# Bench absorbance reader for 96-well plates

**Who needs it and why**
- Biology and clinical laboratories measure how much light 96 small samples absorb. Their assays use many wavelengths, so the wavelength must be tunable.

**What it must do**
- Set any wavelength from 340 to 800 nm in 1 nm steps, with a bandwidth of 3 nm or less.
- Read a whole plate at one wavelength within 15 s.
- Hold samples at up to 40 °C in a room at 18 to 30 °C. A control fault must not let the heating run away.
- Accept plates from a person or a robot arm. The arm grips the long sides and can only lower the plate from above. Loading and lifting out take less than 10 N.
- With the power off, a user can get the plate out by hand, without tools.
- Work from a computer, and also start a reading and show its state without one.

**What it must fit**
- Standard SBS plates: 127.76 × 85.48 mm (± 0.25), 14.35 mm high, wells at 9 mm pitch.
- Mains 100 to 240 V through an IEC 60320 C14 inlet; RS-232 serial port.
- Bench space, without cables but with any moving part extended: 650 mm wide, 450 mm deep, 240 mm high.
- At most 12 kg, so that one person can move it.

**Environment and rules**
- Indoor bench. Samples get spilled; surfaces are wiped with water or 70% ethanol.
- IEC 61010-1 for laboratory equipment.

**Business**
- 800 a year.
- A middle-priced instrument: cost matters, but not ahead of trustworthy readings.
- We assemble, align and calibrate in house. We buy from the trade's usual suppliers: foundries, printing bureaux, moulders, machinists, extruders, sheet-metal shops, spring makers, die cutters, finishers, board assemblers and catalogue houses.

**Design reasoning**

## Ninety-six wells in fifteen seconds

One beam would have to visit 96 wells, which leaves 15 / 96 = 0.16 s for each move, settling and flash. Eight beams in a row at 9 mm pitch need only twelve stops, or 1.25 s each, and the plate then moves along one axis by 11 × 9 = 99 mm. I take eight beams and move the plate; the optics stand still.

Eight beams need not shine together. Splitting each flash eight ways would divide the light and need eight measuring circuits at once. Instead a small rotor with two mirrors and a lens sends the light into one of eight fibres at a time. The fibres stand 18° apart, ten full motor steps, and the blind part of the circle gives the dark reading. One integrator serves all eight photodiodes.

## Which way the plate comes out

A robot lowers the plate from above, so the plate must come clear of the housing on a drawer. The drawer needs 282 mm of travel: 123 mm inward, as the last column needs 120.5 mm to reach the beams, and 159 mm outward to load. The dark chamber round it is 380 mm long, and the extended drawer reaches 170 mm beyond it. Facing the front, that takes 550 mm of depth against 450 allowed. Facing right, it takes 582 mm of width against 650. The drawer therefore runs out to the right, over a low shelf, and the lamp, monochromator and electronics stand behind the chamber.

Height decides how the rotor unit lies. Upright on the chamber roof, at 121 mm, it would be 98 mm tall and reach 219 mm before its fibre bundle has bent. On its side it reaches 171 mm.

## Any wavelength, 1 nm at a time

Single-colour filters would have to number 461. A grating needs one angle for each wavelength. I use a plane grating of 1200 lines a mm with a concave mirror of 100 mm focal length. The wavelength is 2 × 833 nm × cos 11.3° × sin θ = 1634 nm × sin θ. Slits of 0.24 mm pass 0.24 × 833 / 100 = 2.0 nm at most.

A linear actuator pushes a ball on a 40 mm arm, against a spring. A step of 0.006 mm changes the wavelength by 0.006 / 40 × 1634 = 0.25 nm. Its 12.5 mm each way swings the grating 18° about the 450 nm setting, from zero order to beyond 850 nm. The arm is square to the actuator at 450 nm and not at zero order, so the controller must calculate each setting; steps and nanometres are not proportional.

A grating set to 800 nm also passes 400 nm, so a wheel with seven order-sorting filters stands before the entrance slit. The lamp is a 5 W xenon flash, which is strong at 340 nm and adds little heat. Its flashes vary, so a sapphire window sends part of each one to a reference photodiode.

The monochromator housing is a gravity die casting in A356 with 7 mm side walls. Its cavity is nearly two thirds of the block, which milling from solid would turn into chips. Machining is left for the seats, floor, rim and holes.

## A drawer that gives way by hand

A fine leadscrew would lock with the power off. A toothed belt on a 20-tooth pulley moves 40 mm a turn and can be driven backward. A full motor step is 0.2 mm, small against the 6.4 mm light holes in the drawer. The motor's 0.18 N m gives 180 / 6.4 = 28 N at the belt.

The rail must be 282 + 45.4 = 327.4 mm long; I use 328 mm. A 10 N press on the plate's outer front corner acts 185 mm along and 99 mm across from the carriage's middle. That is 1.85 and 0.99 N m, or about 80 N over half the carriage's length and another 80 N over the rail's 12 mm width, against a rating of 3.72 kN.

The nest is 128.4 × 86.2 mm, 0.39 and 0.47 mm more than the largest plate. Two spring clips push the plate against the walls at A1, and a 2.5 mm chamfer leads it in. The drawer is milled from 6061 plate, with nest and light holes in one set-up.

The door needs no motor. Two plastic runners under the drawer push it down, and a torsion spring shuts it against felt.

## Keeping upper and lower lenses in line

The 6.8 mm lenses sit in 6.9 mm bores, which leaves 2.1 mm between neighbours. The lower row is dowelled to the deck. The upper row is dowelled to the hood, the hood to the end walls and the walls to the deck. Four slip fits of about 0.03 mm, and a slot 0.1 mm wider than its pin at the hood's blind end, add up to roughly 0.13 mm of play.

The deck is 5 mm aluminium and weighs about 1.9 kg. In steel it would weigh about 5.5 kg and take the reader to about 14 kg, over the limit.

## Warm air without a hot deck

A fan draws filtered air through the base and over a 100 W heater in a duct under the deck. The air rises through two perforated baffles and leaves at the end opposite the door. A phenolic frame holds the heater 3 mm off the deck. A 90 °C cut-out, reset by hand, sits on the heater itself and in series with it, so it works when the controller does not.

The heater takes 4.2 A of the 6.5 A from the bought 24 V supply.

## Housing and processes at 800 a year

Cover and base are injection moulded in flame-retardant ABS with 3.5 mm walls. Folded sheet would need the sloping console, shelf and screw towers as separate pieces. The doorway and rear opening run down to the joint, so the mould's core forms them without slides.

Most flat and folded metal pieces are laser-cut aluminium, which needs no tool of its own. Most blocks with optical seats are milled. Optics, lamp, motors, rail, supply and inlet are bought. A film without holes over the four key switches keeps spills from running into them.

## Order of assembly

Assembly starts from the deck. Heater, duct and fan go underneath; then come detector, rail, belt and drawer. The door frame, end wall and hood close the chamber, and the hood arrives with rotor unit and read head fitted. Monochromator, lamp and electronics follow. The base is screwed on from below and the cover last.

## Check against the brief

- **Size:** met, 582 × 382 × 210 mm with the drawer out, against 650 × 450 × 240 mm.
- **Mass:** met, 10.5 kg of the 12 kg allowed.
- **Wavelength range and steps:** met, 340 to 850 nm in steps of 0.25 nm; the brief asks for 340 to 800 nm in steps of 1 nm.
- **Bandwidth:** met by geometry at 2.0 nm, with 3 nm as the limit; mirror errors are to be measured.
- **Reading time:** to be tested. It needs about one rotor turn a second.
- **Heating to 40 °C:** to be tested. I estimate that the air carries off 0.8 W/K, or 18 W at 22 K. The heater is held to 45 W on average, which leaves 27 W for the walls, and the deck's underside is not insulated. The loss through walls and deck must be worked out before release; if it exceeds 27 W, the underside needs foam too.
- **Heating fault:** to be tested. The cut-out stops the heater at 90 °C whatever the controller does, but samples may overheat before it opens. Before release, a second cut-out must be added in the chamber's air, in series with the first; its setting has to be found by test.
- **Plate fit:** met, with 0.39 and 0.47 mm to spare round the largest plate and 4.6 mm above it in the doorway. **Plate force:** estimated at under 5 N for an empty plate of nominal size, to be tested; each tenth of a millimetre in the clips' bend changes it by about a tenth.
- **Robot loading:** to be tested with the gripper. The nest is open from above, but one clip stands at a long side, 11 to 41 mm right of the plate's middle. A jaw that covers this stretch would hit it. Either the clip must move out of the jaws' way, or the buyer must confirm a gripper that clears it; that answer isn't in yet.
- **Plate out by hand, power off:** missed at the inner end. A finger reaches the scoop when the drawer is parked. In mid-scan the nose can be over 120 mm behind the door, and a hooked tool is needed. Before release, a light return spring must be added to draw the unpowered drawer back to its parked place; its pull has to be worked out and comes off the motor's 28 N.
- **Use without a computer:** met, with four keys and a display.
- **Mains inlet and serial port:** met. The supply must be bought with an input of 100 to 240 V.
- **Spills and wiping:** to be tested. The detector board is covered, but liquid on a baffle can drip through its holes into the duct. The outlet has a roof already. Before release, all the deck's air openings must be given raised rims, and the two inlets drip roofs, to keep liquid off heater and fan; the loss of air flow has to be tested.
- **IEC 61010-1:** to be tested.
- **Volume:** the chosen processes suit 800 a year; our own hours for assembly, alignment and calibration are still to be worked out. **Cost:** not costed; pieces and hours must be priced before release.

Stray light limits the highest absorbance that can be read. It must be measured on the first unit.

The model still lacks the second cut-out, the drawer's return spring, the raised rims at the deck's air openings and the drip roofs over its two inlets.

design.py (build123d, millimetres) builds the pieces and their assembly, and ends with product, the parts list, where each made piece names the folder of its shop programs. Its other words: bodies: what moves as one, the first standing still; joins: how the copies of a body hold; joints: a tree, each at 0 in the pose drawn; stops: copies that meet at the end of a range; loops: pins that close a linkage; couples: gears, screws, belts and cables; followers: pushed along until they touch; springs: their two ends; order: each copy with the way it comes from, and how far; show: about six seconds of the product at work; along: threaded on before the wire is fixed; bends: pressed aside as the other moves; yearly: how many are made in a year; spec: the ratings, loads, sizes and flows of such a product; harnesses: wires and cables with their ends, holds and runs, cut to length. Part 1 of 3:

FILE: design.py
"""Tunable absorbance microplate reader for 96 wells, 340 to 850 nm."""
from functools import cache
from math import acos, asin, atan, atan2, cos, degrees, hypot, pi, radians, sin, tan

from build123d import *


# Housing
WIDTH, DEPTH = 580, 381
WALL = 3.5
FLOOR_Z, LEDGE_Z, SEAM_Z, SHELF_Z, REAR_Z, TOP_Z = 6, 50, 62, 79, 172, 181
SIDE_DRAFT, FRONT_DRAFT, PLINTH_DRAFT, REAR_DRAFT = 5, 2, 3, 1
MAIN_X, MAIN_Y = (0, 432.5), (8, 341)
REAR_X, REAR_Y, PLINTH_Y = (26, 560.5), 223.5, 27
SHELF_X, SHELF_Y = 106, 357
BROW_Y, BROW_Z, SLOPE, PEAK_Y, VALLEY_Y = 11.5, 161.5, 22.5, 135, 142
RECESS_X, RECESS_Z = (431, 558), (66, 77.5)
DOORWAY_W, DOORWAY_Z = 158, 128
GROOVES, GROOVE_X, GROOVE_PITCH, GROOVE_W, GROOVE_Y = 50, 38.5, 10.4, 1.4, 343
SEAM_GAP, LIP = 0.8, 2
PORT_X, PORT_Z = (343, 537), 128  # opening for the rear panel
COVER_BOSSES = [(22, 66, 168), (22, 310, 164), (445, 18, 63), (565, 18, 63), (567, 340, 63)]
CHASSIS_BOSSES = [(100, 58), (390, 58), (90, 352), (330, 352), (480, 352), (480, 246)]
FEET = [(535, 47), (55, 70), (55, 356), (535, 356)]
WELL, WELL_Z = (62, 52), 17  # air filter's well
VENT_X, VENT_YS = (45, 85), [235 + 8 * k for k in range(12)]  # air outlet in the floor

# Console: x as in the product, y up the slope from the brow, z = 0 on the cover's face
KEYPAD, KEYPAD_AT, KEYPAD_DEEP, FILM_T = (294, 107), (258, 64.5), 3.4, 0.2
WINDOW, WINDOW_AT = (95, 18), (231.5, 83.5)
ARROW_KEY, WIDE_KEY = (19, 11), (25, 14)
KEYS = {"up": (192, 66), "down": (192, 51), "drawer": (368, 52), "read": (368, 29)}
KEY_PLACES, KEY_SIZES, KEY_H = list(KEYS.values()), (ARROW_KEY, ARROW_KEY, WIDE_KEY, WIDE_KEY), 0.5
KEY_TRAVEL, KEY_RIM, SWITCH_H = 0.25, 1, 7
SWITCH_PINS = [(x, y) for x in (-3.25, 3.25) for y in (-2.25, 2.25)]  # tactile switch 6 x 6
PANEL_T, PANE_T, PCB_T = 2, 1, 1.6
PANEL_Z = PANEL_T - KEYPAD_DEEP
FILM_Z = PANEL_Z + PANE_T
KEY_BOARD_Z, DISPLAY_Z = FILM_Z - SWITCH_H, PANEL_Z - 14
PANEL_STUDS = [(KEYPAD_AT[0] + x, KEYPAD_AT[1] + y) for x in (-139, 139) for y in (-32, 32)]
KEY_BOARD, KEY_BOARD_HOLES = ((183, 380), (18, 70)), [(x, y) for x in (210, 348) for y in (26, 58)]
DISPLAY_HOLES = [(x, y) for x in (-54, 54) for y in (-14.5, 14.5)]

# Chassis and reading chamber
DECK, DECK_T = 60, 5
UNDER = DECK - DECK_T
DOWEL_TIGHT, DOWEL_SLIP, STOP_SEAT = 2.98, 3.03, 5.98  # reamed for dowels 3 m6 and 6 m6
MID_Y = 126  # middle of doorway, plate and beams
HOOD_X, HOOD_Y, HOOD_Z, HOOD_T, END_T = (32, 412), (48, 226), 118, 3, 8
ROOF = HOOD_Z + HOOD_T
END_XS = (HOOD_X[0] + END_T / 2, HOOD_X[1] - END_T / 2)
END_SCREWS = [(x, y) for x in END_XS for y in (58, 162, 216)]
HOOD_SCREWS = [(x, y) for x in END_XS for y in (58, 216)]
WALL_DOWELS = [(x, 200) for x in END_XS]
FOAM_T, FOAM_X = 5, (42, 402)
DUCT_Y, DUCT_X, DUCT = 115, 230, (320, 54, 18)
BAFFLE_XS, BAFFLE = (172, 346), (94, 82, 26)
FAN_X, HEATER_X, PROBE_AT = 100, 165, (BAFFLE_XS[1], 155)
HEATER, HEATER_GAP, HEATER_LUG, CUTOUT_Y = (70, 48, 4), 3, 50, 39
FAN_HOLES = [(x, y) for x in (-16, 16) for y in (-16, 16)]
DUCT_SCREWS = [(DUCT_X + s * (DUCT[0] / 2 + 6), DUCT_Y + y) for s in (-1, 1) for y in (-18, 18)]
BAFFLE_SCREWS = [(x + s * (BAFFLE[0] / 2 + 6), MID_Y + s * 24) for x in BAFFLE_XS for s in (-1, 1)]
HEATER_SCREWS = [(HEATER_X + x, DUCT_Y) for x in (-31, 31)]
CUTOUT_HOLES = [(-12, 0), (12, 0)]
SHIELD_X, SHIELD_SCREWS = 68, [(75, DUCT_Y - 30), (75, DUCT_Y + 30)]
GROMMETS, GROMMET_D = [(250, 153), (345, 272), (370, 247), (235, 254)], 18

# Door
DOOR_X, DOOR_T, DOOR_Z = 424.5, 1.5, (67, 127)
HINGE = (419.5, MID_Y, 73)
DOOR_SCREW_Y, DOOR_OPEN = 62, 86
LUG_Y, KNUCKLE_Y = (30, 40), (40.3, 68)
WIRE_D, COIL_R, COILS, COIL_PITCH, LEG = 0.8, 2.4, 14, 0.9, 13  # door spring
LEG_TIP = (DOOR_X - HINGE[0] - WIRE_D / 2, -5)
LEG_ANGLE = degrees(atan2(LEG_TIP[1], LEG_TIP[0]) + acos(COIL_R / hypot(*LEG_TIP)))
COIL_TURN = 360 * COILS + 90 - LEG_ANGLE
COIL_L = COIL_TURN / 360 * COIL_PITCH

# Drawer: origin in the middle of the plate's base
PLATE, PLATE_H, NEST, PITCH = (127.76, 85.48), 14.35, (128.4, 86.2), 9  # SBS plate, SBS nest, wells 96
PLATE_AT = (342, MID_Y, 94)
DRAWER_FLOOR, DRAWER_W, NOSE_X, TAIL_H, RAIL_H, NOSE_H = 4, 116, 80, 1, 5, 10
CLIPS = [((PLATE[0] / 2, 0), 0), ((26, -PLATE[1] / 2), -90)]
CLIP_W, CLIP_T, CLIP_R, CLIP_HOLES = 30, 0.15, 1.2, [(11, -9), (11, 9)]
CLIP_LINE = [(14.5, NOSE_H + CLIP_T / 2), (4.5, NOSE_H + CLIP_T / 2), (-1.1, 1.7), (1, -2.3)]  # drawn free: the plate bends it 1, for 3.6 N
LEAD_IN, SCOOP_Y, RUNNER = 2.5, (30, 52), (125, 8, 1)
STROKE_IN, STROKE_OUT = 123, 159
READ_X, BEAM_HOLE = 271, 6.4  # line of the eight beams
ROWS = [(k - 3.5) * PITCH for k in range(8)]

# Drawer drive
GUIDE_X, GUIDE_Y, GUIDE_L, CARRIAGE_X, CARRIAGE_L, CARRIAGE_H = 239.5, 182, 328, 221, 45.4, 13
GUIDE_W, CARRIAGE_W, DRAWER_DOWELS = 12, 27, [(-14, 0), (12, 0)]
GUIDE_HOLES = [(25 * k, 0) for k in range(-6, 7)]
CARRIAGE_HOLES = [(x, y) for x in (-10, 10) for y in (-10, 10)]
RISER_H = PLATE_AT[2] - DRAWER_FLOOR - DECK - CARRIAGE_H
MOTOR_X, BELT_Y, BELT_Z, BELT_SPAN = 62, 208, 72.5, 330
BELT_LAND, BELT_BACK, BELT_TOOTH = 0.254, 0.376, 0.75  # GT2: each side of the pitch line, and the teeth
CLAMP_X, CLAMP_Y, CLAMP_Z, CLAMP_T = (-18, 2), BELT_Y - 20 / pi - BELT_BACK - GUIDE_Y, (-7, 11), 4
CLAMP_HOLES, CLAMP_GROOVES = [(-13, 7), (-3, 7)], [CLAMP_X[0] + 2 * k for k in range(11)]
CHANNEL_Z, CHANNEL_W, CHANNEL_DEEP, TOOTH_W = BELT_Z - DECK - CARRIAGE_H, 6.4, 0.6, 1.5
STOP_AT = (CARRIAGE_X - CARRIAGE_L / 2 - STROKE_IN - 3, GUIDE_Y)
SENSOR_XS, SENSOR_HOLES = (CARRIAGE_X, CARRIAGE_X + STROKE_OUT), [(-10, 0), (10, 0)]
MOTOR_HOLES = [(x, y) for x in (-13, 13) for y in (-13, 13)]  # NEMA 14

# Monochromator after Ebert: origin on the deck, on the grating's axis
MONO_AT, BEAM_H = (138, 314, DECK), 30
MONO_X, MONO_W, MONO_H, MONO_WALL = (-101, 28), 82, 46, 7
BEARING_SEAT, JOURNAL = 16.03, 7.97  # two bearings 688, bonded with retaining compound
FOCAL, SLIT_X, SLIT_Y, SLIT = 100, 21, 20, (0.24, 3)  # 2 nm at 1200 lines a mm
MIRROR_X, MIRROR_T = SLIT_X - FOCAL, 6
MOUNT_T, SLIT_TAB = 7, (3, 6.5)
LID_SCREWS = [(x, s * (MONO_W - MONO_WALL) / 2) for x in (-92, 12) for s in (-1, 1)]
MONO_SCREWS = [(-65, 0), (-22, -26), (-22, 26)]
PULL_SCREWS, PUSH_SCREWS, PULL_X = [(-13, 13), (13, 13), (0, 33)], [(-20, 13), (20, 13), (0, 40)], -99.5  # tilt the mirror, and focus it by 2 each way
GRATING_ANGLE = round(degrees(asin(450e-6 * 1200 / 2 / cos(atan(SLIT_Y / FOCAL)))))  # set to 450 nm
ARM_R, ARM_Z, ARM_T, BALL_D, PUSH = 40, -23, 7, 5, 12.5  # sine bar: 0.25 nm a full step
GRATING_SWING = degrees(asin(PUSH / ARM_R))  # from zero order to beyond 850 nm
FLAG_R, ANCHORS = 34, [(-14, 0), (-14, 44)]
HOME_Y = -3  # the vane shades its sensor from home to the red end of the swing
ACTUATOR_Y, BRACKET_T, BRACKET_FOOT, BRACKET_HOLES = -42, 7, 6, [(-23, 3.5), (23, 3.5)]
ANCHOR_D, SPRING_D, SPRING_WIRE = 2.5, 5, 0.5
SPRING_L, SPRING_Z = ANCHORS[1][1] - ANCHOR_D, (ARM_Z + ARM_T / 2 - DECK_T) / 2

# Light source: origin on the deck under the entrance slit
SOURCE_AT = (MONO_AT[0] + SLIT_X, MONO_AT[1] + SLIT_Y, DECK)
LENS_X, LAMP_X, WHEEL_X, WHEEL_MOTOR_X = 32, 56, 9, 21
FILTER_R, WHEEL_D, WHEEL_T, SOURCE_H, SENSOR_SLOT = 26, 70, 3, 96, (14, 13, 9.5)
FILTERS = [(FILTER_R * cos(k * pi / 4), FILTER_R * sin(k * pi / 4)) for k in range(1, 8)]
SOURCE_SCREWS, LAMP_HOLES = [(28, -13), (48, 13)], [(x, y) for x in (12, 86) for y in (-27, 27)]

# Distributor: origin on the rotor's axis at the motor's face, z toward the fibres
CUP, CUP_DEEP, CUP_L, MOTOR_PLATE_T = 50, 32.5, 42, 3
NECK_D, NECK_L, FIBRE_LIP, POST_SCREW, POST_HEAD = 18, 9, 0.5, -6, (20, 2)
ROTOR_AT = (50, MID_Y, ROOF + CUP / 2)
ROTOR_R, ROTOR_PORT, FOLD_Z, SPLITTER_Z, BUNDLE_Z, FIBRE_STEP = 13, 3.5, 30.5, 40, 44, 18
FIBRE_ANGLES = [radians((k - 3.5) * FIBRE_STEP) for k in range(8)]
FIBRE_PORTS = [(ROTOR_R * cos(a), ROTOR_R * sin(a)) for a in FIBRE_ANGLES]
CUP_HOLES, CUP_FEET = [(x, y) for x in (-20, 20) for y in (-20, 20)], [(-19, 22), (19, 40)]
FIBRE_X, FIBRE_Z, FERRULE_L = -3.5, 7.5, 10.5
HEAD_SCREWS, HEAD_DOWELS = [(-8.5, -42), (-8.5, 42)], [(-8.5, -36), (-8.5, 36)]

# Electronics
DETECTOR_Z, DETECTOR_BOARD = DECK + 15, ((-37.5, 7.5), (-38, 38))
DETECTOR_HOLES = [(-9, -34), (-9, 34)]
BAR_TOP, BAR_SCREWS, BAR_DOWELS = 12.5, [(-30, -44), (12, 24)], [(12, -43), (12, 36)]
SUPPLY_AT, SUPPLY_HOLES = (466.5, 294.5, DECK), [(x, y) for x in (-58.5, 58.5) for y in (-38.5, 38.5)]
BOARD_AT, BOARD = (413, 233, DECK + 50), (136, 139.5)
BOARD_HOLES = [(x, y) for x in (6, 130) for y in (6, 117)]
BACK_Y, BACK_X, BACK_Z, BACK_SCREWS = 375, (335, 545), 135, [(385, 362), (460, 362), (535, 362)]
INLET_AT, SERIAL_X, EARTHS, PANEL_EARTH = (364, BACK_Y, 97), 26, [(345, 318), (330, 334)], (402, 16)
CASE_FAN_AT = (495, BACK_Y - PANEL_T, 85)
SERIAL_HOLES = [(SERIAL_X + x, BOARD[1] - 5) for x in (-12.5, 12.5)]  # D-sub 9

# Mains switch in the inlet: origin on the rocker's axis, z out of the panel
ROCKER_AT, ROCKER_TILT, TRUNNION_D, POLES = (0, 14, 2), 9, 1.2, [(0, -3.5), (0, 3.5)]
STEM_L, STEM_END_D, FULCRUM_DEEP, SEAT_Z = 8, 6.4, 14, 0.5
PLUNGER_D, PLUNGER_L, BLADE, EAR_H = 2.5, 6.5, (17, 4, 0.6), 6.8
CLICK_WIRE, CLICK_D, CLICK_FREE, CLICK_RATE = 0.3, 2.4, 8.5, 1  # the plunger's spring
BLADE_TILT = degrees(atan2(STEM_L * sin(radians(ROCKER_TILT)), FULCRUM_DEEP - STEM_L * cos(radians(ROCKER_TILT))))
PLUNGER_REACH = (FULCRUM_DEEP * cos(radians(BLADE_TILT)) - BLADE[2] - PLUNGER_D / 2) / cos(radians(ROCKER_TILT + BLADE_TILT))
CLICK_L = SEAT_Z + PLUNGER_REACH - PLUNGER_L

# Nets of the plugs from pin 1 on
PHASES = {k: f"M{k}A1 M{k}A2 M{k}B1 M{k}B2" for k in range(1, 5)}
PINS = {"supply": "VIN GND", "underside": f"{PHASES[1]} AUX FAN +5V GND HOME4 TEMP GND", "heater": "+24V HEAT -",
        "optics": f"{PHASES[2]} {PHASES[3]} +5V GND HOME3 AUX GND FLASH", "hood": f"{PHASES[4]} +5V GND HOME1 +5V GND HOME2",
        "console": "GND +5V SDA SCL GND KEY1 KEY2 KEY3 KEY4 +5V", "detector": "+5V GND SIGNAL ROW0 ROW1 ROW2 CLEAR", "reference": "REF BIAS",
        "keys": "GND KEY1 KEY2 KEY3 KEY4 +5V", "cooling": "AUX GND"}

LOW = (Align.CENTER, Align.CENTER, Align.MIN)
CUT = Mode.SUBTRACT
UP, DOWN, LEFT, RIGHT, FRONT, BACK = (0, 0, 1), (0, 0, -1), (-1, 0, 0), (1, 0, 0), (0, -1, 0), (0, 1, 0)
CONSOLE = Plane((0, BROW_Y, BROW_Z), x_dir=RIGHT, z_dir=(0, -sin(radians(SLOPE)), cos(radians(SLOPE))))


# Features, added to the part that is being built

def block(xs, ys, zs, r=0, taper=0, mode=Mode.ADD):
    """A box from the first z to the second, with upright corners of radius r."""
    with BuildSketch(Plane.XY.offset(zs[0])) as plan:
        with Locations((sum(xs) / 2, sum(ys) / 2)):
            Rectangle(abs(xs[1] - xs[0]), abs(ys[1] - ys[0]))
        if r:
            fillet(plan.vertices(), r)
    extrude(plan.sketch, zs[1] - zs[0], taper=taper, mode=mode)


def span(size, middle=0):
    return middle - size / 2, middle + size / 2


def pegs(places, d, zs, plane=Plane.XY, draft=0, mode=Mode.ADD):
    """Round pegs along the plane's normal; with draft they widen from the first z to the second."""
    far = d / 2 + abs(zs[1] - zs[0]) * tan(radians(draft))
    radii = (d / 2, far) if zs[1] > zs[0] else (far, d / 2)
    with Locations(*[plane.location * Pos(x, y, min(zs)) for x, y in places]):
        if draft:
            Cone(*radii, abs(zs[1] - zs[0]), align=LOW, mode=mode)
        else:
            Cylinder(d / 2, abs(zs[1] - zs[0]), align=LOW, mode=mode)


def holes(places, d, zs, plane=Plane.XY, draft=0):
    pegs(places, d, zs, plane, draft, CUT)


def prism(corners, plane, zs, inset=0, mode=Mode.ADD):
    """An outline of (u, v) or (u, v, radius) corners, drawn along the plane's normal."""
    with BuildSketch(plane.offset(zs[0])) as outline:
        Polygon(*[c[:2] for c in corners], align=None)
        for u, v, r in [c for c in corners if len(c) == 3]:
            fillet(outline.vertices().sort_by_distance((u, v, 0))[0], r)
        if inset:
            offset(amount=-inset, kind=Kind.INTERSECTION)
    extrude(outline.sketch, zs[1] - zs[0], dir=plane.z_dir, mode=mode)


def strip(line, t, plane, zs, r=None):
    """Sheet of thickness t bent along its middle line, with inner radius r (t if left out)."""
    with BuildSketch(plane.offset(zs[0])) as section:
        with BuildLine():
            FilletPolyline(*line, radius=(r or t) + t / 2)
        trace(line_width=t)
    extrude(section.sketch, zs[1] - zs[0], dir=plane.z_dir)


AXIS = [(0, 0)]


# Housing

def lean(z, draft):
    return abs(z - SEAM_Z) * tan(radians(draft))


def lump(side, xs, draft, edge, inset):
    """One drafted block of the housing: its side view from seam to seam, between two leaning ends."""
    way = 1 if side[1][1] > SEAM_Z else -1
    past, far = SEAM_Z - 20 * way, SEAM_Z + 160 * way
    ends = [(a[0] - (b[0] - a[0]) * 20 / abs(b[1] - SEAM_Z), past) for a, b in (side[:2], side[:-3:-1])]
    out, into = lean(past, draft), lean(far, draft)
    with BuildPart() as body:
        prism([ends[0], *side[1:-1], ends[1]], Plane.YZ, (-20, WIDTH + 20), inset)
        prism([(xs[0] - out, past), (xs[1] + out, past), (xs[1] - into, far), (xs[0] + into, far)],
              Plane.XZ, (20, -DEPTH - 20), inset, Mode.INTERSECT)
        faces = body.faces().sort_by(Axis.X)
        rims = [e for f in (faces[0], faces[-1]) for e in f.edges() if abs(e.center().Z - past) > inset + 1]
        fillet(rims, max(edge - inset, 1))
    return body.part


def side_view(ys, z, drafts, radii):
    return [(ys[0], SEAM_Z), (ys[0] + lean(z, drafts[0]), z, radii[0]), (ys[1] - lean(z, drafts[1]), z, radii[1]), (ys[1], SEAM_Z)]


def keypad_pocket(grow, deep):
    """The room over the console's slope that the mould frees upward."""
    ys = [CONSOLE.from_local_coords((0, s, z)).Y for s, z in zip(span(KEYPAD[1] + 2 * grow, KEYPAD_AT[1]), (0, -KEYPAD_DEEP))]
    with BuildPart() as pocket:
        block(span(KEYPAD[0] + 2 * grow, KEYPAD_AT[0]), ys, (BROW_Z - 10, BROW_Z + 60), taper=-0.6)
        split(bisect_by=CONSOLE.offset(-deep))
    return pocket.part


@cache
def cover_form(inset):
    peak = BROW_Z + (PEAK_Y - BROW_Y) * tan(radians(SLOPE))
    main = [(MAIN_Y[0], SEAM_Z), (BROW_Y, BROW_Z, 7), (PEAK_Y, peak, 6), (VALLEY_Y, TOP_Z, 2),
            (MAIN_Y[1] - lean(TOP_Z, REAR_DRAFT), TOP_Z, 5), (MAIN_Y[1], SEAM_Z)]
    fall = (RECESS_Z[1] - RECESS_Z[0]) / (RECESS_X[1] - RECESS_X[0])
    with BuildPart() as recess:
        block((RECESS_X[0] - inset, RECESS_X[1] + inset), span(DOORWAY_W + 2 * inset, MID_Y), (SEAM_Z - 1, SHELF_Z + 1), taper=-2)
        split(bisect_by=Plane((RECESS_X[0], 0, RECESS_Z[0] - inset), z_dir=(-fall, 0, 1)))
    with BuildPart() as form:
        add(lump(main, MAIN_X, SIDE_DRAFT, 4, inset))
        add(lump(side_view((REAR_Y, DEPTH), REAR_Z, (FRONT_DRAFT, REAR_DRAFT), (12, 5)), REAR_X, PLINTH_DRAFT, 4, inset))
        add(lump(side_view((0, SHELF_Y), SHELF_Z, (FRONT_DRAFT, FRONT_DRAFT), (12, 5)), (SHELF_X + 30, WIDTH), PLINTH_DRAFT, 4, inset))
        add(lump(side_view((0, 40), SHELF_Z, (FRONT_DRAFT, FRONT_DRAFT), (12, 12)), (SHELF_X, SHELF_X + 60), SIDE_DRAFT, 10, inset))
        add(recess.part, mode=CUT)
        add(keypad_pocket(0.1 + inset, KEYPAD_DEEP + inset), mode=CUT)
    return form.part


@cache
def base_form(inset):
    drafts = (FRONT_DRAFT, FRONT_DRAFT)
    with BuildPart() as form:
        add(lump(side_view(MAIN_Y, LEDGE_Z, drafts, (6, 5)), MAIN_X, SIDE_DRAFT, 4, inset))
        add(lump(side_view((PLINTH_Y, DEPTH), FLOOR_Z, (PLINTH_DRAFT, PLINTH_DRAFT), (5, 5)), REAR_X, PLINTH_DRAFT, 4, inset))
        add(lump(side_view((0, SHELF_Y), LEDGE_Z, drafts, (10, 5)), (SHELF_X + 30, WIDTH), PLINTH_DRAFT, 4, inset))
        add(lump(side_view((0, 40), LEDGE_Z, drafts, (10, 10)), (SHELF_X, SHELF_X + 60), SIDE_DRAFT, 9.5, inset))
    return form.part


def seam_outline(inset):
    return section(cover_form(inset), Plane.XY.offset(SEAM_Z))


def groove(start, way, out, length):
    """A V groove that runs from a point on a wall."""
    with BuildSketch(Plane(start, x_dir=out, z_dir=way)) as vee:
        RegularPolygon(GROOVE_W / 2, 4)
    return extrude(vee.sketch, length, mode=Mode.PRIVATE)


def make_cover():
    with BuildPart() as room:
        add(cover_form(WALL))
        for x, y, z in COVER_BOSSES:
            pegs([(x, y)], 9, (z, z + 25), draft=1, mode=CUT)
    with BuildPart() as cover:
        add(cover_form(0))
        add(room.part, mode=CUT)
        split(bisect_by=Plane.XY.offset(SEAM_Z))
        block((RECESS_X[0] - 12, RECESS_X[0] + 0.5), span(DOORWAY_W + 1, MID_Y), (SEAM_Z, DOORWAY_Z), taper=0.6, mode=CUT)
        block(PORT_X, span(20, DEPTH), (SEAM_Z, PORT_Z), taper=1, mode=CUT)
        extrude(seam_outline(WALL / 2) - seam_outline(WALL), LIP, dir=UP, mode=CUT)
        for x, y, z in COVER_BOSSES:
            holes([(x, y)], 5, (z, z + 12))
        block(span(KEYPAD[0] - 34, KEYPAD_AT[0]), (28, 113), (BROW_Z - 5, BROW_Z + 50), 3, -1, CUT)
        for x, y in PANEL_STUDS:
            seat = CONSOLE.from_local_coords((x, y, -KEYPAD_DEEP - WALL / 2))
            block(span(3.4, x), span(5.4, seat.Y), span(9, seat.Z), 1.5, -1, CUT)
        add([groove((GROOVE_X + k * GROOVE_PITCH, GROOVE_Y, REAR_Z), BACK, UP, 40) for k in range(GROOVES)], mode=CUT)
    return cover.part


TOWERS = COVER_BOSSES + [(x, y, UNDER) for x, y in CHASSIS_BOSSES]  # screw wells


def make_base():
    s, c, top = sin(radians(PLINTH_DRAFT)), cos(radians(PLINTH_DRAFT)), LEDGE_Z - 0.5
    step = lean(top, PLINTH_DRAFT)
    with BuildPart() as room:
        add(base_form(WALL))
        for x, y, z in TOWERS:
            pegs([(x, y)], 15, (z, 0), draft=0.7, mode=CUT)
        pegs(FEET, 8.5, (FLOOR_Z + 13, 0), draft=1, mode=CUT)
        block(span(WELL[0] + 7, FAN_X), span(WELL[1] + 7, DUCT_Y), (WELL_Z + WALL, 0), 5, -1, CUT)
    with BuildPart() as sump:  # catches what runs off the shelf
        block((416, 450), span(DOORWAY_W + 12, MID_Y), (FLOOR_Z + WALL, FLOOR_Z + 12), 6, 1)
        block((418.2, 447.8), span(DOORWAY_W + 7.6, MID_Y), (FLOOR_Z + WALL, FLOOR_Z + 12), 4, -1, CUT)
    with BuildPart() as rim:
        block((-5, WIDTH + 5), (-5, DEPTH + 5), (0, SEAM_Z - SEAM_GAP))
        extrude(seam_outline(WALL / 2 + 0.2), LIP, both=True)
    with BuildPart() as base:
        add(base_form(0))
        add(room.part, mode=CUT)
        add(rim.part, mode=Mode.INTERSECT)
        add(sump.part)
        for x, y, z in TOWERS:
            if z > SEAM_Z + LIP:
                pegs([(x, y)], 15, (z, SEAM_Z + LIP), draft=0.7)
            holes([(x, y)], 9.5, (z - WALL, 0), draft=0.7)
            holes([(x, y)], 4.5, (z, z - WALL), draft=1)
        pegs(FEET, 26, (FLOOR_Z - 4, FLOOR_Z), draft=5)
        holes(FEET, 21, (FLOOR_Z, FLOOR_Z - 4), draft=3)
        holes(FEET, 3.1, (FLOOR_Z, FLOOR_Z + 13))
        block(span(WELL[0], FAN_X), span(WELL[1], DUCT_Y), (WELL_Z, 0), 1.5, -1, CUT)
        for x, long in [(7.5 * k, 36) for k in range(-2, 3)] + [(-28, 12), (28, 12)]:  # air inlet and slots for two snaps
            block(span(4, FAN_X + x), span(long, DUCT_Y), (WELL_Z + WALL, WELL_Z), 1, -1, CUT)
        holes([(433, MID_Y)], 8, (FLOOR_Z + WALL, FLOOR_Z), draft=1)
        for y in VENT_YS:
            block(VENT_X, span(3, y), (FLOOR_Z, FLOOR_Z + WALL), 1, -1, CUT)
        grooves = [groove((GROOVE_X + k * GROOVE_PITCH, PLINTH_Y + step, top), (0, s, -c), (0, -c, -s), top - FLOOR_Z) for k in range(GROOVES)]
        for x, way in ((REAR_X[0] + step, 1), (REAR_X[1] - step, -1)):
            grooves += [groove((x, PLINTH_Y + 13 + k * GROOVE_PITCH, top), (way * s, 0, -c), (-way * c, 0, -s), top - FLOOR_Z) for k in range(32)]
        add(grooves, mode=CUT)
    return base.part


GRILLE_T, SNAP_H, BARB = 3, WELL_Z + WALL - FLOOR_Z, 0.7
SNAP_SIDES = [(-4, 0), (4, 0), (3.6, 20), (-3.6, 20)]


def make_filter_cover():  # pinched by its middle bar, it pulls off over barbs of 45 degrees
    with BuildPart() as snaps:
        for s in (-1, 1):
            prism([(s * 27.6, 0), (s * 29.6, 0), (s * 29.9, SNAP_H), (s * 30.6, SNAP_H + BARB), (s * 30.6, SNAP_H + BARB + 0.5),
                   (s * 29.5, SNAP_H + 3.5), (s * 28.6, SNAP_H + 3.5)], Plane.XZ, span(10))
        prism(SNAP_SIDES, Plane.YZ, span(70), mode=Mode.INTERSECT)
    with BuildPart() as cover:
        block(span(WELL[0] - 0.4), span(WELL[1] - 0.4), (0, GRILLE_T), 2, 1)
        for s in (-1, 1):
            block(span(42), span(5, s * 18), (0, GRILLE_T), 2, -1, CUT)
            block((s * 3, s * 21), span(23), (0, GRILLE_T), 4, -1, CUT)
            block((s * 29, s * 32), span(10), (0, GRILLE_T), mode=CUT)
        add(snaps.part)
    return cover.part


def pad(size, t, r=1):
    with BuildPart() as flat:
        block(span(size[0]), span(size[1]), (0, t), r)
    return flat.part


def make_air_filter():  # fills the well without pressing on its cover
    return pad((55, 51.6), WELL_Z - FLOOR_Z - GRILLE_T, 3)


def make_fan_gasket():  # squeezed to 6.5, so that the fan draws only through the filter
    with BuildPart() as gasket:
        block(span(54), span(54), (0, 10), 3)
        block(span(38), span(38), (0, 10), 2, mode=CUT)
    return gasket.part


# Console

def keypad_sheet(zs):
    block(span(KEYPAD[0], KEYPAD_AT[0]), span(KEYPAD[1], KEYPAD_AT[1]), zs, 1.5)


def window_opening(zs):
    block(span(WINDOW[0], WINDOW_AT[0]), span(WINDOW[1], WINDOW_AT[1]), zs, 1, mode=CUT)


def make_keypad_film():  # unbroken over the switches, and laminated all over to the clear sheet
    with BuildPart() as film:
        keypad_sheet((0, FILM_T))
        window_opening((0, FILM_T))
    return film.part


def make_panel_plate():
    with BuildPart() as plate:
        keypad_sheet((-PANEL_T, 0))
        window_opening((-PANEL_T, 0))
        holes(KEY_PLACES, 10, (-PANEL_T, 0))
        holes(PANEL_STUDS, 3, (-PANEL_T, 0))
        holes(KEY_BOARD_HOLES + shifted(DISPLAY_HOLES, WINDOW_AT), 4.2, (-PANEL_T, 0))
    return plate.part


def make_display_window():  # lies on the whole panel plate, and is the spacer that lets the film flex at the keys
    with BuildPart() as pane:
        keypad_sheet((0, PANE_T))
        for (x, y), (w, h) in zip(KEY_PLACES, KEY_SIZES):
            block(span(w + 2 * KEY_RIM, x), span(h + 2 * KEY_RIM, y), (0, PANE_T), 2.5, mode=CUT)
    return pane.part


def make_arrow_key():
    return pad(ARROW_KEY, KEY_H, 1.5)


def make_wide_key():
    return pad(WIDE_KEY, KEY_H, 1.5)


def circuit_board(xs, ys, screws, r=0):
    with BuildPart() as board:
        block(xs, ys, (0, PCB_T), r)
        holes(screws, 3.2, (0, PCB_T))
    return board.part


def make_key_board():
    with BuildPart() as board:
        add(circuit_board(*KEY_BOARD, KEY_BOARD_HOLES))
        block((218, 390), (64, 80), (0, PCB_T), 2, mode=CUT)
        holes([pin for place in KEY_PLACES for pin in shifted(SWITCH_PINS, place)], 1, (0, PCB_T))
    return board.part


def make_detector_board():
    return circuit_board(*DETECTOR_BOARD, DETECTOR_HOLES, 3)


def make_main_board():
    with BuildPart() as board:
        add(circuit_board((0, BOARD[0]), (0, BOARD[1]), BOARD_HOLES + SERIAL_HOLES))
        block((107, 123), (BOARD[1] - 10, BOARD[1] + 5), (0, PCB_T), 2, mode=CUT)  # passes the case fan's leads
    return board.part


# Chassis and chamber

def shifted(places, by):
    return [(x + by[0], y + by[1]) for x, y in places]


GUIDE_SCREWS = shifted([GUIDE_HOLES[k] for k in (0, 2, 4, 7, 10, 12)], (GUIDE_X, GUIDE_Y))
GUIDE_DOWELS = [(GUIDE_X + x, GUIDE_Y - GUIDE_W / 2 - 1.5) for x in (-140, 140)]  # the rail is pushed against them
BRACKET_SCREWS = shifted(BRACKET_HOLES, (MONO_AT[0] + ARM_R - 1, MONO_AT[1] + ACTUATOR_Y))
GRATING_SENSOR = (MONO_AT[0] + FLAG_R, MONO_AT[1] + HOME_Y)
CUP_SCREWS = [(ROTOR_AT[0] + z, MID_Y + y) for y, z in CUP_FEET]
DECK_DOWELS = WALL_DOWELS + shifted(BAR_DOWELS, (READ_X, MID_Y))


def make_chassis():
    through = (-DECK_T, 0)
    tapped = (GUIDE_SCREWS + DUCT_SCREWS + BAFFLE_SCREWS + HEATER_SCREWS + BRACKET_SCREWS + SHIELD_SCREWS + BACK_SCREWS
              + shifted(BOARD_HOLES, BOARD_AT) + shifted(MONO_SCREWS + ANCHORS[1:], MONO_AT)
              + shifted(LAMP_HOLES, (SOURCE_AT[0] + LAMP_X, SOURCE_AT[1])) + shifted(SENSOR_HOLES, GRATING_SENSOR)
              + [(MOTOR_X + BELT_SPAN, BELT_Y)])
    with BuildPart() as chassis:
        prism([(HOOD_X[0], 42, 2), (HOOD_X[1], 42, 2), (HOOD_X[1], 232, 3), (550, 232, 5), (550, BACK_Y, 5), (HOOD_X[0], BACK_Y, 5)], Plane.XY, through)
        holes(tapped, 3, through)
        holes(CHASSIS_BOSSES + EARTHS + [PROBE_AT], 4, through)
        holes(DECK_DOWELS + GUIDE_DOWELS, DOWEL_TIGHT, through)
        holes(END_SCREWS + shifted(SUPPLY_HOLES, SUPPLY_AT) + shifted(SOURCE_SCREWS, SOURCE_AT) + shifted(BAR_SCREWS, (READ_X, MID_Y)), 3.4, through)
        holes([STOP_AT], STOP_SEAT, through)
        holes(GROMMETS, GROMMET_D, through)
        holes([MONO_AT[:2]], 12, through)
        for xs, wide in (((46, 58), 60), ((202, 216), 40), ((316, 376), 24)):  # air outlet, and inlets under the baffles
            block(xs, span(wide, DUCT_Y), through, 4, mode=CUT)
        with BuildSketch():  # the motor slides to tension the belt
            with Locations((MOTOR_X, BELT_Y)):
                SlotCenterToCenter(3, 22.4)
                with Locations(*MOTOR_HOLES):
                    SlotCenterToCenter(3, 3.6)
        extrude(amount=-DECK_T, mode=CUT)
    return chassis.part


def make_hood():
    a, b, top = HOOD_Y[0] - HOOD_T / 2, HOOD_Y[1] + HOOD_T / 2, HOOD_Z - DECK + HOOD_T / 2
    through = span(HOOD_T, top)
    with BuildPart() as hood:
        strip([(a, 0.5), (a, top), (b, top), (b, 0.5)], HOOD_T, Plane.YZ, HOOD_X)  # sits on the end walls; foam covers the gap below
        holes(HOOD_SCREWS + CUP_SCREWS + shifted(HEAD_SCREWS, (READ_X, MID_Y)), 3.4, through)
        holes([(READ_X, MID_Y + y) for y in ROWS], 5, through)
        holes(WALL_DOWELS[1:], DOWEL_SLIP, through)
        block((0, END_XS[0] + 3), span(3.1, WALL_DOWELS[0][1]), through, 1, mode=CUT)
        holes(shifted(HEAD_DOWELS, (READ_X, MID_Y)), DOWEL_TIGHT, through)
        for x in SENSOR_XS:
            block(span(7.6, x), span(14, GUIDE_Y), through, mode=CUT)
            holes([(x, GUIDE_Y + y) for y, _ in SENSOR_HOLES], 3, through)
    return hood.part


def bulkhead():
    high = HOOD_Z - DECK
    a, b = HOOD_Y[0] + 0.3, HOOD_Y[1] - 0.3
    prism([(a, 0), (b, 0), (b, high, 3.5), (a, high, 3.5)], Plane.YZ, span(END_T))
    holes([(0, y) for _, y in END_SCREWS[:3]], 3, (0, 10))
    holes([(0, y) for _, y in HOOD_SCREWS[:2]], 3, (high - 10, high))
    holes([(0, WALL_DOWELS[0][1])], DOWEL_SLIP, (0, 6))
    holes([(0, WALL_DOWELS[0][1])], DOWEL_TIGHT, (high - 6, high))


def make_end_wall():
    with BuildPart() as wall:
        bulkhead()
    return wall.part


def frame_rim(xs):
    """The raised rim round the drawer's way."""
    prism([(MID_Y - 68, 22, 3), (MID_Y + 68, 22, 3), (MID_Y + 68, 58, 3), (MID_Y - 68, 58, 3)], Plane.YZ, xs)
    prism([(MID_Y - 60, 28, 3.5), (MID_Y + 60, 28, 3.5), (MID_Y + 60, 53, 3.5), (MID_Y - 60, 53, 3.5)], Plane.YZ, (-END_T, 20), mode=CUT)


def make_door_frame():
    x, z = HINGE[0] - END_XS[1], HINGE[2] - DECK
    with BuildPart() as frame:
        bulkhead()
        for s in (-1, 1):
            block((END_T / 2, x + 3.3), [MID_Y + s * y for y in LUG_Y], (z - 3.3, 24))
        frame_rim((END_T / 2, DOOR_X - 1 - END_XS[1]))
        roots = frame.edges().filter_by(Axis.X).filter_by_position(Axis.Z, 21.9, 22.1)
        fillet([e for e in roots if abs(e.center().Y - MID_Y) < LUG_Y[1] + 1], 3)
        holes([(x, z)], 3.1, span(2 * LUG_Y[1], -MID_Y), Plane.XZ)
        holes([(MID_Y - COIL_L / 2, z + COIL_R)], 0.9, span(END_T), Plane.YZ)  # takes the spring's leg
    return frame.part


def make_door_seal():  # stops light only: the door lies on it without squeezing it
    with BuildPart() as seal:
        frame_rim((0, 1))
    return seal.part


ROOF_TIES = [(x, 212) for x in (146, 266, 386)]


def make_roof_insulation():
    through = (0, FOAM_T)
    with BuildPart() as foam:
        block(FOAM_X, (HOOD_Y[0] - HOOD_T - FOAM_T, HOOD_Y[1] + HOOD_T + FOAM_T), through, 2)
        block((0, ROTOR_AT[0] + CUP_L + 5), span(CUP + 3, MID_Y), through, 2, mode=CUT)
        block((READ_X - 20, READ_X + 8), span(96, MID_Y), through, 2, mode=CUT)
        for x in SENSOR_XS:
            block(span(7, x), span(26, GUIDE_Y), through, 2, mode=CUT)
        holes(ROOF_TIES, 20, through)
    return foam.part


def make_side_insulation():
    return pad((FOAM_X[1] - FOAM_X[0], ROOF - DECK), FOAM_T, 2)


def tray(size):
    """A 1 mm sheet box, open toward z = 0, with a foot at each end."""
    x, y, top = size[0] / 2 - 0.5, size[1] / 2 - 0.5, size[2] - 0.5
    strip([(-x - 10.5, 0.5), (-x, 0.5), (-x, top), (x, top), (x, 0.5), (x + 10.5, 0.5)], 1, Plane.XZ, span(size[1] - 5))
    strip([(-y, 0), (-y, top), (y, top), (y, 0)], 1, Plane.YZ, span(size[0] - 5))


def make_baffle():
    with BuildPart() as baffle:
        tray(BAFFLE)
        holes(shifted(BAFFLE_SCREWS[:2], (-BAFFLE_XS[0], -MID_Y)), 3.4, (0, 1))
        for y, d in ((-24, 3.5), (0, 5), (24, 3.5)):  # more air goes to the middle wells
            holes([(15 * (k - 2.5), y) for k in range(6)], d, (1, BAFFLE[2]))
    return baffle.part


def make_duct():  # hangs upside down under the deck
    with BuildPart() as duct:
        tray(DUCT)
        holes(shifted(DUCT_SCREWS, (-DUCT_X, -DUCT_Y)), 3.4, (0, 1))
        holes([(FAN_X - DUCT_X, 0)], 36, (1, DUCT[2]))
        holes(shifted(FAN_HOLES, (FAN_X - DUCT_X, 0)), 4.2, (1, DUCT[2]))
        block(span(33, HEATER_X - DUCT_X), span(4, -DUCT[1] / 2), (0, HEATER_GAP + HEATER[2] + 0.5), mode=CUT)
    return duct.part


def heater_plate(t):
    block(span(HEATER[0]), span(HEATER[1]), (0, t), 2)
    holes(shifted(HEATER_SCREWS, (-HEATER_X, -DUCT_Y)), 3.4, (0, t))


def make_heater_frame():  # keeps the heater's warmth out of the deck, and shuts the gap and the duct's notch
    with BuildPart() as frame:
        heater_plate(HEATER_GAP)
        block(span(32), (-DUCT[1] / 2, 0), (0, HEATER_GAP))
        block(span(HEATER[0] - 16), span(HEATER[1] - 6), (0, HEATER_GAP), 2, mode=CUT)
    return frame.part


def make_outlet_shield():
    with BuildPart() as shield:
        strip([(12, 0.5), (0, 0.5), (0, 11.5), (-27, 11.5)], 1, Plane.XZ, span(90))
        holes(shifted(SHIELD_SCREWS, (-SHIELD_X, -DUCT_Y)), 3.4, (0, 1))
    return shield.part


def make_rear_panel():
    z, serial = INLET_AT[2] - DECK, BOARD_AT[2] - DECK + 8
    with BuildPart() as panel:
        strip([(-18, 1), (-1, 1), (-1, BACK_Z - DECK)], PANEL_T, Plane.YZ, BACK_X)
        holes(shifted(BACK_SCREWS, (0, -BACK_Y)), 3.4, (0, PANEL_T))
        with BuildSketch(Plane.XZ):
            with Locations((INLET_AT[0], z)):  # IEC 60320 C14 inlet with switch
                RectangleRounded(27.5, 47.5, 1.5)
            with Locations((BOARD_AT[0] + SERIAL_X, serial)):  # D-sub 9 from behind; its own jack screws clamp it
                Trapezoid(21.5, 11.4, 80, rotation=180)
                SlotCenterToCenter(25, 3.2)
            with Locations(PANEL_EARTH):
                Circle(4.5 / 2)
            with Locations((CASE_FAN_AT[0], CASE_FAN_AT[2] - DECK)):
                with GridLocations(0, 5.5, 1, 5):
                    SlotOverall(36, 3.5)
                with Locations(*FAN_HOLES):
                    Circle(3.4 / 2)
        extrude(amount=PANEL_T, mode=CUT)
    return panel.part


# Door: origin on the hinge's axis

def make_door():
    x, low, high = DOOR_X - HINGE[0], DOOR_Z[0] - HINGE[2], DOOR_Z[1] - HINGE[2]
    y = DOORWAY_W / 2 - 1
    with BuildPart() as door:
        prism([(-y, low, 2), (y, low, 2), (y, high, 2), (-y, high, 2)], Plane.YZ, (x, x + DOOR_T))
        prism([(8 - y, high - 1, 1), (24 - y, high - 1, 1), (24 - y, high + 2), (8 - y, high + 2)], Plane.YZ, (x, x + DOOR_T), mode=CUT)  # nail groove
        holes([(-DOOR_SCREW_Y, 0), (DOOR_SCREW_Y, 0)], 3.4, (x, x + DOOR_T), Plane.YZ)
    return door.part


def make_door_knuckle():
    x = DOOR_X - HINGE[0]
    with BuildPart() as knuckle:
        block((-x, x), KNUCKLE_Y, span(8))
        holes(AXIS, 3.1, (-KNUCKLE_Y[0], -KNUCKLE_Y[0] - 11), Plane.XZ)
        holes([(DOOR_SCREW_Y, 0)], 3, (-x, x), Plane.YZ)
    return knuckle.part


def rod(d, zs, bore=0):
    with BuildPart() as round_piece:
        pegs(AXIS, d, zs)
        if bore:
            holes(AXIS, bore, zs)
    return round_piece.part


def make_hinge_pin():  # shut in between the knuckles' blind holes
    return rod(3, span(2 * KNUCKLE_Y[0] + 21.4))


def make_door_spring():
    start = Vector(COIL_R * cos(radians(LEG_ANGLE)), COIL_L / 2, COIL_R * sin(radians(LEG_ANGLE)))
    way = Vector(LEG_TIP[0], COIL_L / 2, LEG_TIP[1]) - start
    with BuildPart() as spring:
        pegs(AXIS, 2 * COIL_R + WIRE_D + 0.02, span(COIL_L + WIRE_D + 0.02), Plane.XZ)
        holes(AXIS, 2 * COIL_R - WIRE_D - 0.02, span(COIL_L + 2), Plane.XZ)
        pegs([(-COIL_L / 2, COIL_R)], WIRE_D, (-LEG, 0), Plane.YZ)
        pegs(AXIS, WIRE_D, (0, way.length), Plane(start, z_dir=way))
    return spring.part


# Drawer

CLIP_PLACES = [Location(at, turn) for at, turn in CLIPS]
CLIP_SCREWS = [tuple((place * Pos(*h)).position)[:2] for place in CLIP_PLACES for h in CLIP_HOLES]

def make_drawer():
    tail_x, tail_y, y = CARRIAGE_X - PLATE_AT[0], GUIDE_Y - MID_Y, DRAWER_W / 2
    stop = HOOD_X[1] - END_T - STROKE_OUT - PLATE_AT[0]
    xs, ys = (-PLATE[0] / 2, NEST[0] - PLATE[0] / 2), (PLATE[1] / 2 - NEST[1], PLATE[1] / 2)  # SBS nest: the clips push toward A1
    through = (-DRAWER_FLOOR, NOSE_H)
    with BuildPart() as drawer:
        prism([(tail_x - 22, -y, 6), (NOSE_X, -y, 2), (NOSE_X, y, 2), (stop, y, 2), (stop, tail_y + 16, 2), (tail_x - 22, tail_y + 16, 2)],
              Plane.XY, (-DRAWER_FLOOR, RAIL_H))
        block((xs[1] + LEAD_IN + 0.5, NOSE_X), (-y, y), (RAIL_H, NOSE_H), 2)
        block(span(CLIP_W, CLIPS[1][0][0]), (-y, -PLATE[1] / 2 - 6), (RAIL_H, NOSE_H), 2)
        block(xs, ys, (0, NOSE_H), mode=CUT)
        mouth = drawer.edges().filter_by_position(Axis.Z, RAIL_H - 0.1, RAIL_H + 0.1)
        chamfer([e for e in mouth if abs(e.center().X) < xs[1] + 1 and abs(e.center().Y) < 1 - ys[0]], LEAD_IN)
        holes([(u, v) for u in xs for v in ys], 7, (0, NOSE_H))
        block((xs[1] - 1.5, NOSE_X - 2.5), SCOOP_Y, (-2, NOSE_H), 3.5, mode=CUT)  # a finger hooks in here
        block((xs[1] + 2, NOSE_X), SCOOP_Y, (3, NOSE_H), mode=CUT)
        holes([((k - 5.5) * PITCH, v) for k in range(12) for v in ROWS], BEAM_HOLE, through)  # wells 96
        holes([(READ_X - PLATE_AT[0], v) for v in ROWS], BEAM_HOLE, through)  # for the air reading
        holes([(xs[0] + 11, y - 7)], 3.5, (RAIL_H - 1, RAIL_H))  # marks A1
        block((tail_x - 30, stop + 5), span(200), (TAIL_H, RAIL_H), mode=CUT)
        block(span(34, tail_x), (tail_y - 18, tail_y + 4), (0, TAIL_H), 3.5, mode=CUT)  # seat of the flag
        block((tail_x - 12, xs[0] - 18), (10 - y, tail_y - 26), through, 8, mode=CUT)
        with BuildSketch(Plane.XY.offset(-DRAWER_FLOOR)):
            with Locations(*[place * Pos(2, 0) for place in CLIP_PLACES]):
                RectangleRounded(8, CLIP_W + 8, 3.5)
        extrude(amount=DRAWER_FLOOR + NOSE_H, mode=CUT)
        holes(CLIP_SCREWS, 3, (0, NOSE_H))
        holes(shifted(CARRIAGE_HOLES, (tail_x, tail_y)), 3.4, through)
        holes(shifted(DRAWER_DOWELS, (tail_x, tail_y)), DOWEL_SLIP, through)
    return drawer.part


def make_drawer_runner():  # leads the nose by 1, so that the door rides on plastic
    return pad(RUNNER[:2], RUNNER[2])


def make_plate_clip():
    with BuildPart() as clip:
        strip(CLIP_LINE, CLIP_T, Plane.XZ, span(CLIP_W), CLIP_R)
        holes(CLIP_HOLES, 3.4, (NOSE_H, NOSE_H + 1))
    return clip.part


def make_riser():  # joins drawer, carriage and belt; its shoulder lies on the carriage's datum side
    x0, x1 = CLAMP_X
    with BuildPart() as riser:
        prism([(x0, -13), (16, -13), (16, 13), (x1, 13, 3.2), (x1, CLAMP_Y), (x0, CLAMP_Y)], Plane.XY, (0, RISER_H))
        block(CLAMP_X, (CARRIAGE_W / 2, CLAMP_Y), (CLAMP_Z[0], 0))
        holes(CARRIAGE_HOLES, 3.4, (0, RISER_H))
        holes(DRAWER_DOWELS, DOWEL_TIGHT, (RISER_H - 6, RISER_H))
        holes(CLAMP_HOLES, 3, (-CLAMP_Y, 7.5 - CLAMP_Y), Plane.XZ)
    return riser.part


def make_belt_clamp():  # seats on the riser above and below the belt; its grooves take the GT2 teeth
    with BuildPart() as clamp:
        block(CLAMP_X, CLAMP_Z, (-CLAMP_T, 0), 1)
        block(CLAMP_X, span(CHANNEL_W, CHANNEL_Z), (-CHANNEL_DEEP, 0), mode=CUT)
        with BuildSketch(), Locations(*[(x, CHANNEL_Z) for x in CLAMP_GROOVES]):
            SlotCenterToCenter(CHANNEL_W, TOOTH_W, rotation=90)
        extrude(amount=-CHANNEL_DEEP - BELT_TOOTH, mode=CUT)
        holes(CLAMP_HOLES, 3.4, (-CLAMP_T, 0))
    return clamp.part


def make_drawer_flag():
    with BuildPart() as flag:
        strip([(-15, 0.5), (0, 0.5), (0, HOOD_Z - 1 - PLATE_AT[2])], 1, Plane.YZ, span(10))
        block(span(28), (-15, -5), (0, 1), 1)
        holes(CARRIAGE_HOLES[::2], 3.4, (0, 1))
    return flag.part


IDLER_STEPS = [(5, 9.2), (8, BELT_Z - DECK - 4.5)]  # diameter and length


def stepped(steps, z=0):
    for d, long in steps:
        pegs(AXIS, d, (z, z + long))
        z += long


def make_idler_post():
    with BuildPart() as post:
        stepped(IDLER_STEPS)
        holes(AXIS, 3.2, (0, 20))
    return post.part


# Optics

def make_source_block():
    x, wheel = WHEEL_MOTOR_X, WHEEL_X + WHEEL_T / 2
    with BuildPart() as source:
        prism([(x - DECK_T, 0), (LAMP_X, 0), (LAMP_X, BEAM_H + 8), (x, BEAM_H + 8), (x, SOURCE_H - 10), (x + 4, SOURCE_H - 10), (x + 4, SOURCE_H),
               (-5, SOURCE_H), (-5, SOURCE_H - 4), (x - DECK_T, SOURCE_H - 4)], Plane.XZ, span(38))
        holes([(0, BEAM_H)], 12.8, (0, LENS_X + 2), Plane.YZ)
        holes([(0, BEAM_H)], 5.6, (0, LAMP_X), Plane.YZ)  # the aperture: a cone of 10 degrees from the arc
        holes([(0, BEAM_H + FILTER_R)], 22.2, (0, x), Plane.YZ)
        holes(shifted(MOTOR_HOLES, (0, BEAM_H + FILTER_R)), 3.4, (0, x), Plane.YZ)
        block(span(SENSOR_SLOT[0], wheel), span(SENSOR_SLOT[1]), (SOURCE_H - SENSOR_SLOT[2], SOURCE_H), 1.5, mode=CUT)
        holes(shifted(SENSOR_HOLES, (wheel, 0)), 3, (SOURCE_H - 8, SOURCE_H))
        holes(SOURCE_SCREWS, 3, (0, 10))
    return source.part


def make_filter_wheel():  # seven filters and a blind place, marked by the notch
    with BuildPart() as wheel:
        stepped([(14, 8), (WHEEL_D, WHEEL_T)], -8)
        holes(AXIS, 5, (-8, WHEEL_T))
        holes(FILTERS, 10, (0, WHEEL_T))
        holes(FILTERS, 12.7, (1, WHEEL_T))
        block(span(10, WHEEL_D / 2), span(3.4), (0, WHEEL_T), 1.6, mode=CUT)
        holes([(0, -4)], 3, (0, -7), Plane.XZ)
    return wheel.part


def monochromator_casting(stock=0):
    """The box as cast, with machining stock under its floor, on its rim and on the seats inside."""
    with BuildPart() as casting:
        block(MONO_X, span(MONO_W), (MONO_H + 1, -1), 8, 1.5)
        block((MONO_X[0] + MONO_WALL - 1, SLIT_X - 2.5), span(MONO_W - 2 * MONO_WALL), (MONO_H + 1, 5), 4, 1.5, CUT)
        pegs(AXIS, 24, (12 + stock, 5), draft=3)
        fillet(casting.edges().filter_by_position(Axis.Z, 4.9, 5.1), 1.5)
        block(span(300), span(300), (-stock, MONO_H + stock), mode=Mode.INTERSECT)
    return casting.part


def make_monochromator_housing():
    ports = [(-SLIT_Y, BEAM_H), (SLIT_Y, BEAM_H)]
    with BuildPart() as housing:
        add(monochromator_casting())
        holes(AXIS, BEARING_SEAT, (2, 12))
        holes(AXIS, 13, (0, 2))
        holes(ports, 8.1, (SLIT_X, 30), Plane.YZ)
        with BuildSketch(Plane.YZ.offset(SLIT_X)), Locations(*shifted(ports, (0, -SLIT_TAB[1] / 2))):  # keyways of the slits
            SlotCenterToCenter(SLIT_TAB[1], SLIT_TAB[0], rotation=90)
        extrude(amount=MONO_WALL, mode=CUT)
        holes(ports, 5, (14, SLIT_X), Plane.YZ)
        holes(MONO_SCREWS, 3.4, (0, 5))
        holes(PULL_SCREWS, 6.5, (MONO_X[0], PULL_X), Plane.YZ)
        holes(PULL_SCREWS, 3.4, (MONO_X[0], MIRROR_X), Plane.YZ)
        holes(PUSH_SCREWS, 3, (MONO_X[0], MIRROR_X), Plane.YZ)
        holes(LID_SCREWS, 3, (MONO_H - 9, MONO_H))
    return housing.part


def make_monochromator_lid():
    with BuildPart() as lid:
        block(MONO_X, span(MONO_W), (0, 2), 8)
        holes(LID_SCREWS, 3.4, (0, 2))
    return lid.part


def make_slit():  # its tab keeps it parallel to the rulings
    with BuildPart() as slit:
        pegs(AXIS, 7.9, (0, 0.3))
        block((0, SLIT_TAB[1]), span(SLIT_TAB[0] - 0.1), (0, 0.3))
        block(span(SLIT[1]), span(SLIT[0]), (0, 0.3), mode=CUT)
    return slit.part


def make_mirror_mount():  # the mirror stands on its ledge; three pairs of screws push and pull it from outside
    with BuildPart() as mount:
        block((-MOUNT_T, 0), span(48), (8.5, MONO_H - 2))
        block((0, 4), span(48), (8.5, BEAM_H - 12.5))
        holes(PULL_SCREWS, 3, (-MOUNT_T, 4), Plane.YZ)
    return mount.part


SPINDLE_Z, SPINDLE_FLAT = ARM_Z - ARM_T / 2, ARM_T
SPINDLE_STEPS = [(JOURNAL, 12 - SPINDLE_Z), (10, 1), (24, 27)]


def make_grating_spindle():  # the grating's ruled face lies on the axis
    with BuildPart() as spindle:
        stepped(SPINDLE_STEPS, SPINDLE_Z)
        block((-15, 6), span(30), (BEAM_H - 12.5, 45), mode=CUT)
        with Locations(Rot(0, 0, GRATING_ANGLE) * Pos(0, 5.5, SPINDLE_Z)):  # flat for the set screw
            Box(10, 4, SPINDLE_FLAT, align=LOW, mode=CUT)
    return spindle.part


def make_grating_arm():  # the actuator pushes its ball, the spring pulls its tail, and its vane marks home
    zs = span(ARM_T)
    with BuildPart() as arm:
        prism([(-19, -8.5, 3), (9, -8.5, 3), (9, 0, 5.2), (ARM_R + 4, 0), (ARM_R + 4, 8.5), (-19, 8.5, 3)], Plane.XY, zs)
        block(span(1.5, FLAG_R - 0.5), (0, 8.5), (zs[1], zs[1] + 8))
        holes(AXIS, 8, zs)
        holes(ANCHORS[:1], 3, zs)
        holes(AXIS, 3, (0, -9), Plane.XZ)
        holes([(ARM_R, 0)], BALL_D + 0.1, (0, -BALL_D / 2), Plane.XZ)
    return arm.part


def make_actuator_bracket():  # origin on the actuator's face
    top = -DECK_T - ARM_Z
    side = [(17.5, -17.5, 2), (17.5, top - BRACKET_FOOT, 1.6), (27, top - BRACKET_FOOT), (27, top)]
    with BuildPart() as bracket:
        prism(side + [(-x, *rest) for x, *rest in side[::-1]], Plane.XZ, (0, -BRACKET_T))
        holes(AXIS, 22.2, (0, -BRACKET_T), Plane.XZ)
        holes(MOTOR_HOLES, 3.4, (0, -BRACKET_T), Plane.XZ)
        holes(BRACKET_HOLES, 3.4, (top - BRACKET_FOOT, top))
    return bracket.part


def make_grating_spring():
    return rod(SPRING_D, (0, SPRING_L), SPRING_D - 2 * SPRING_WIRE)


BUNDLE_FERRULE = (8, 20, 3)  # diameter, length, bore
NECK_SCREW_Z = MOTOR_PLATE_T + CUP_L + NECK_L / 2
POST_STEPS = [(6, CUP / 2 + 3), POST_HEAD]
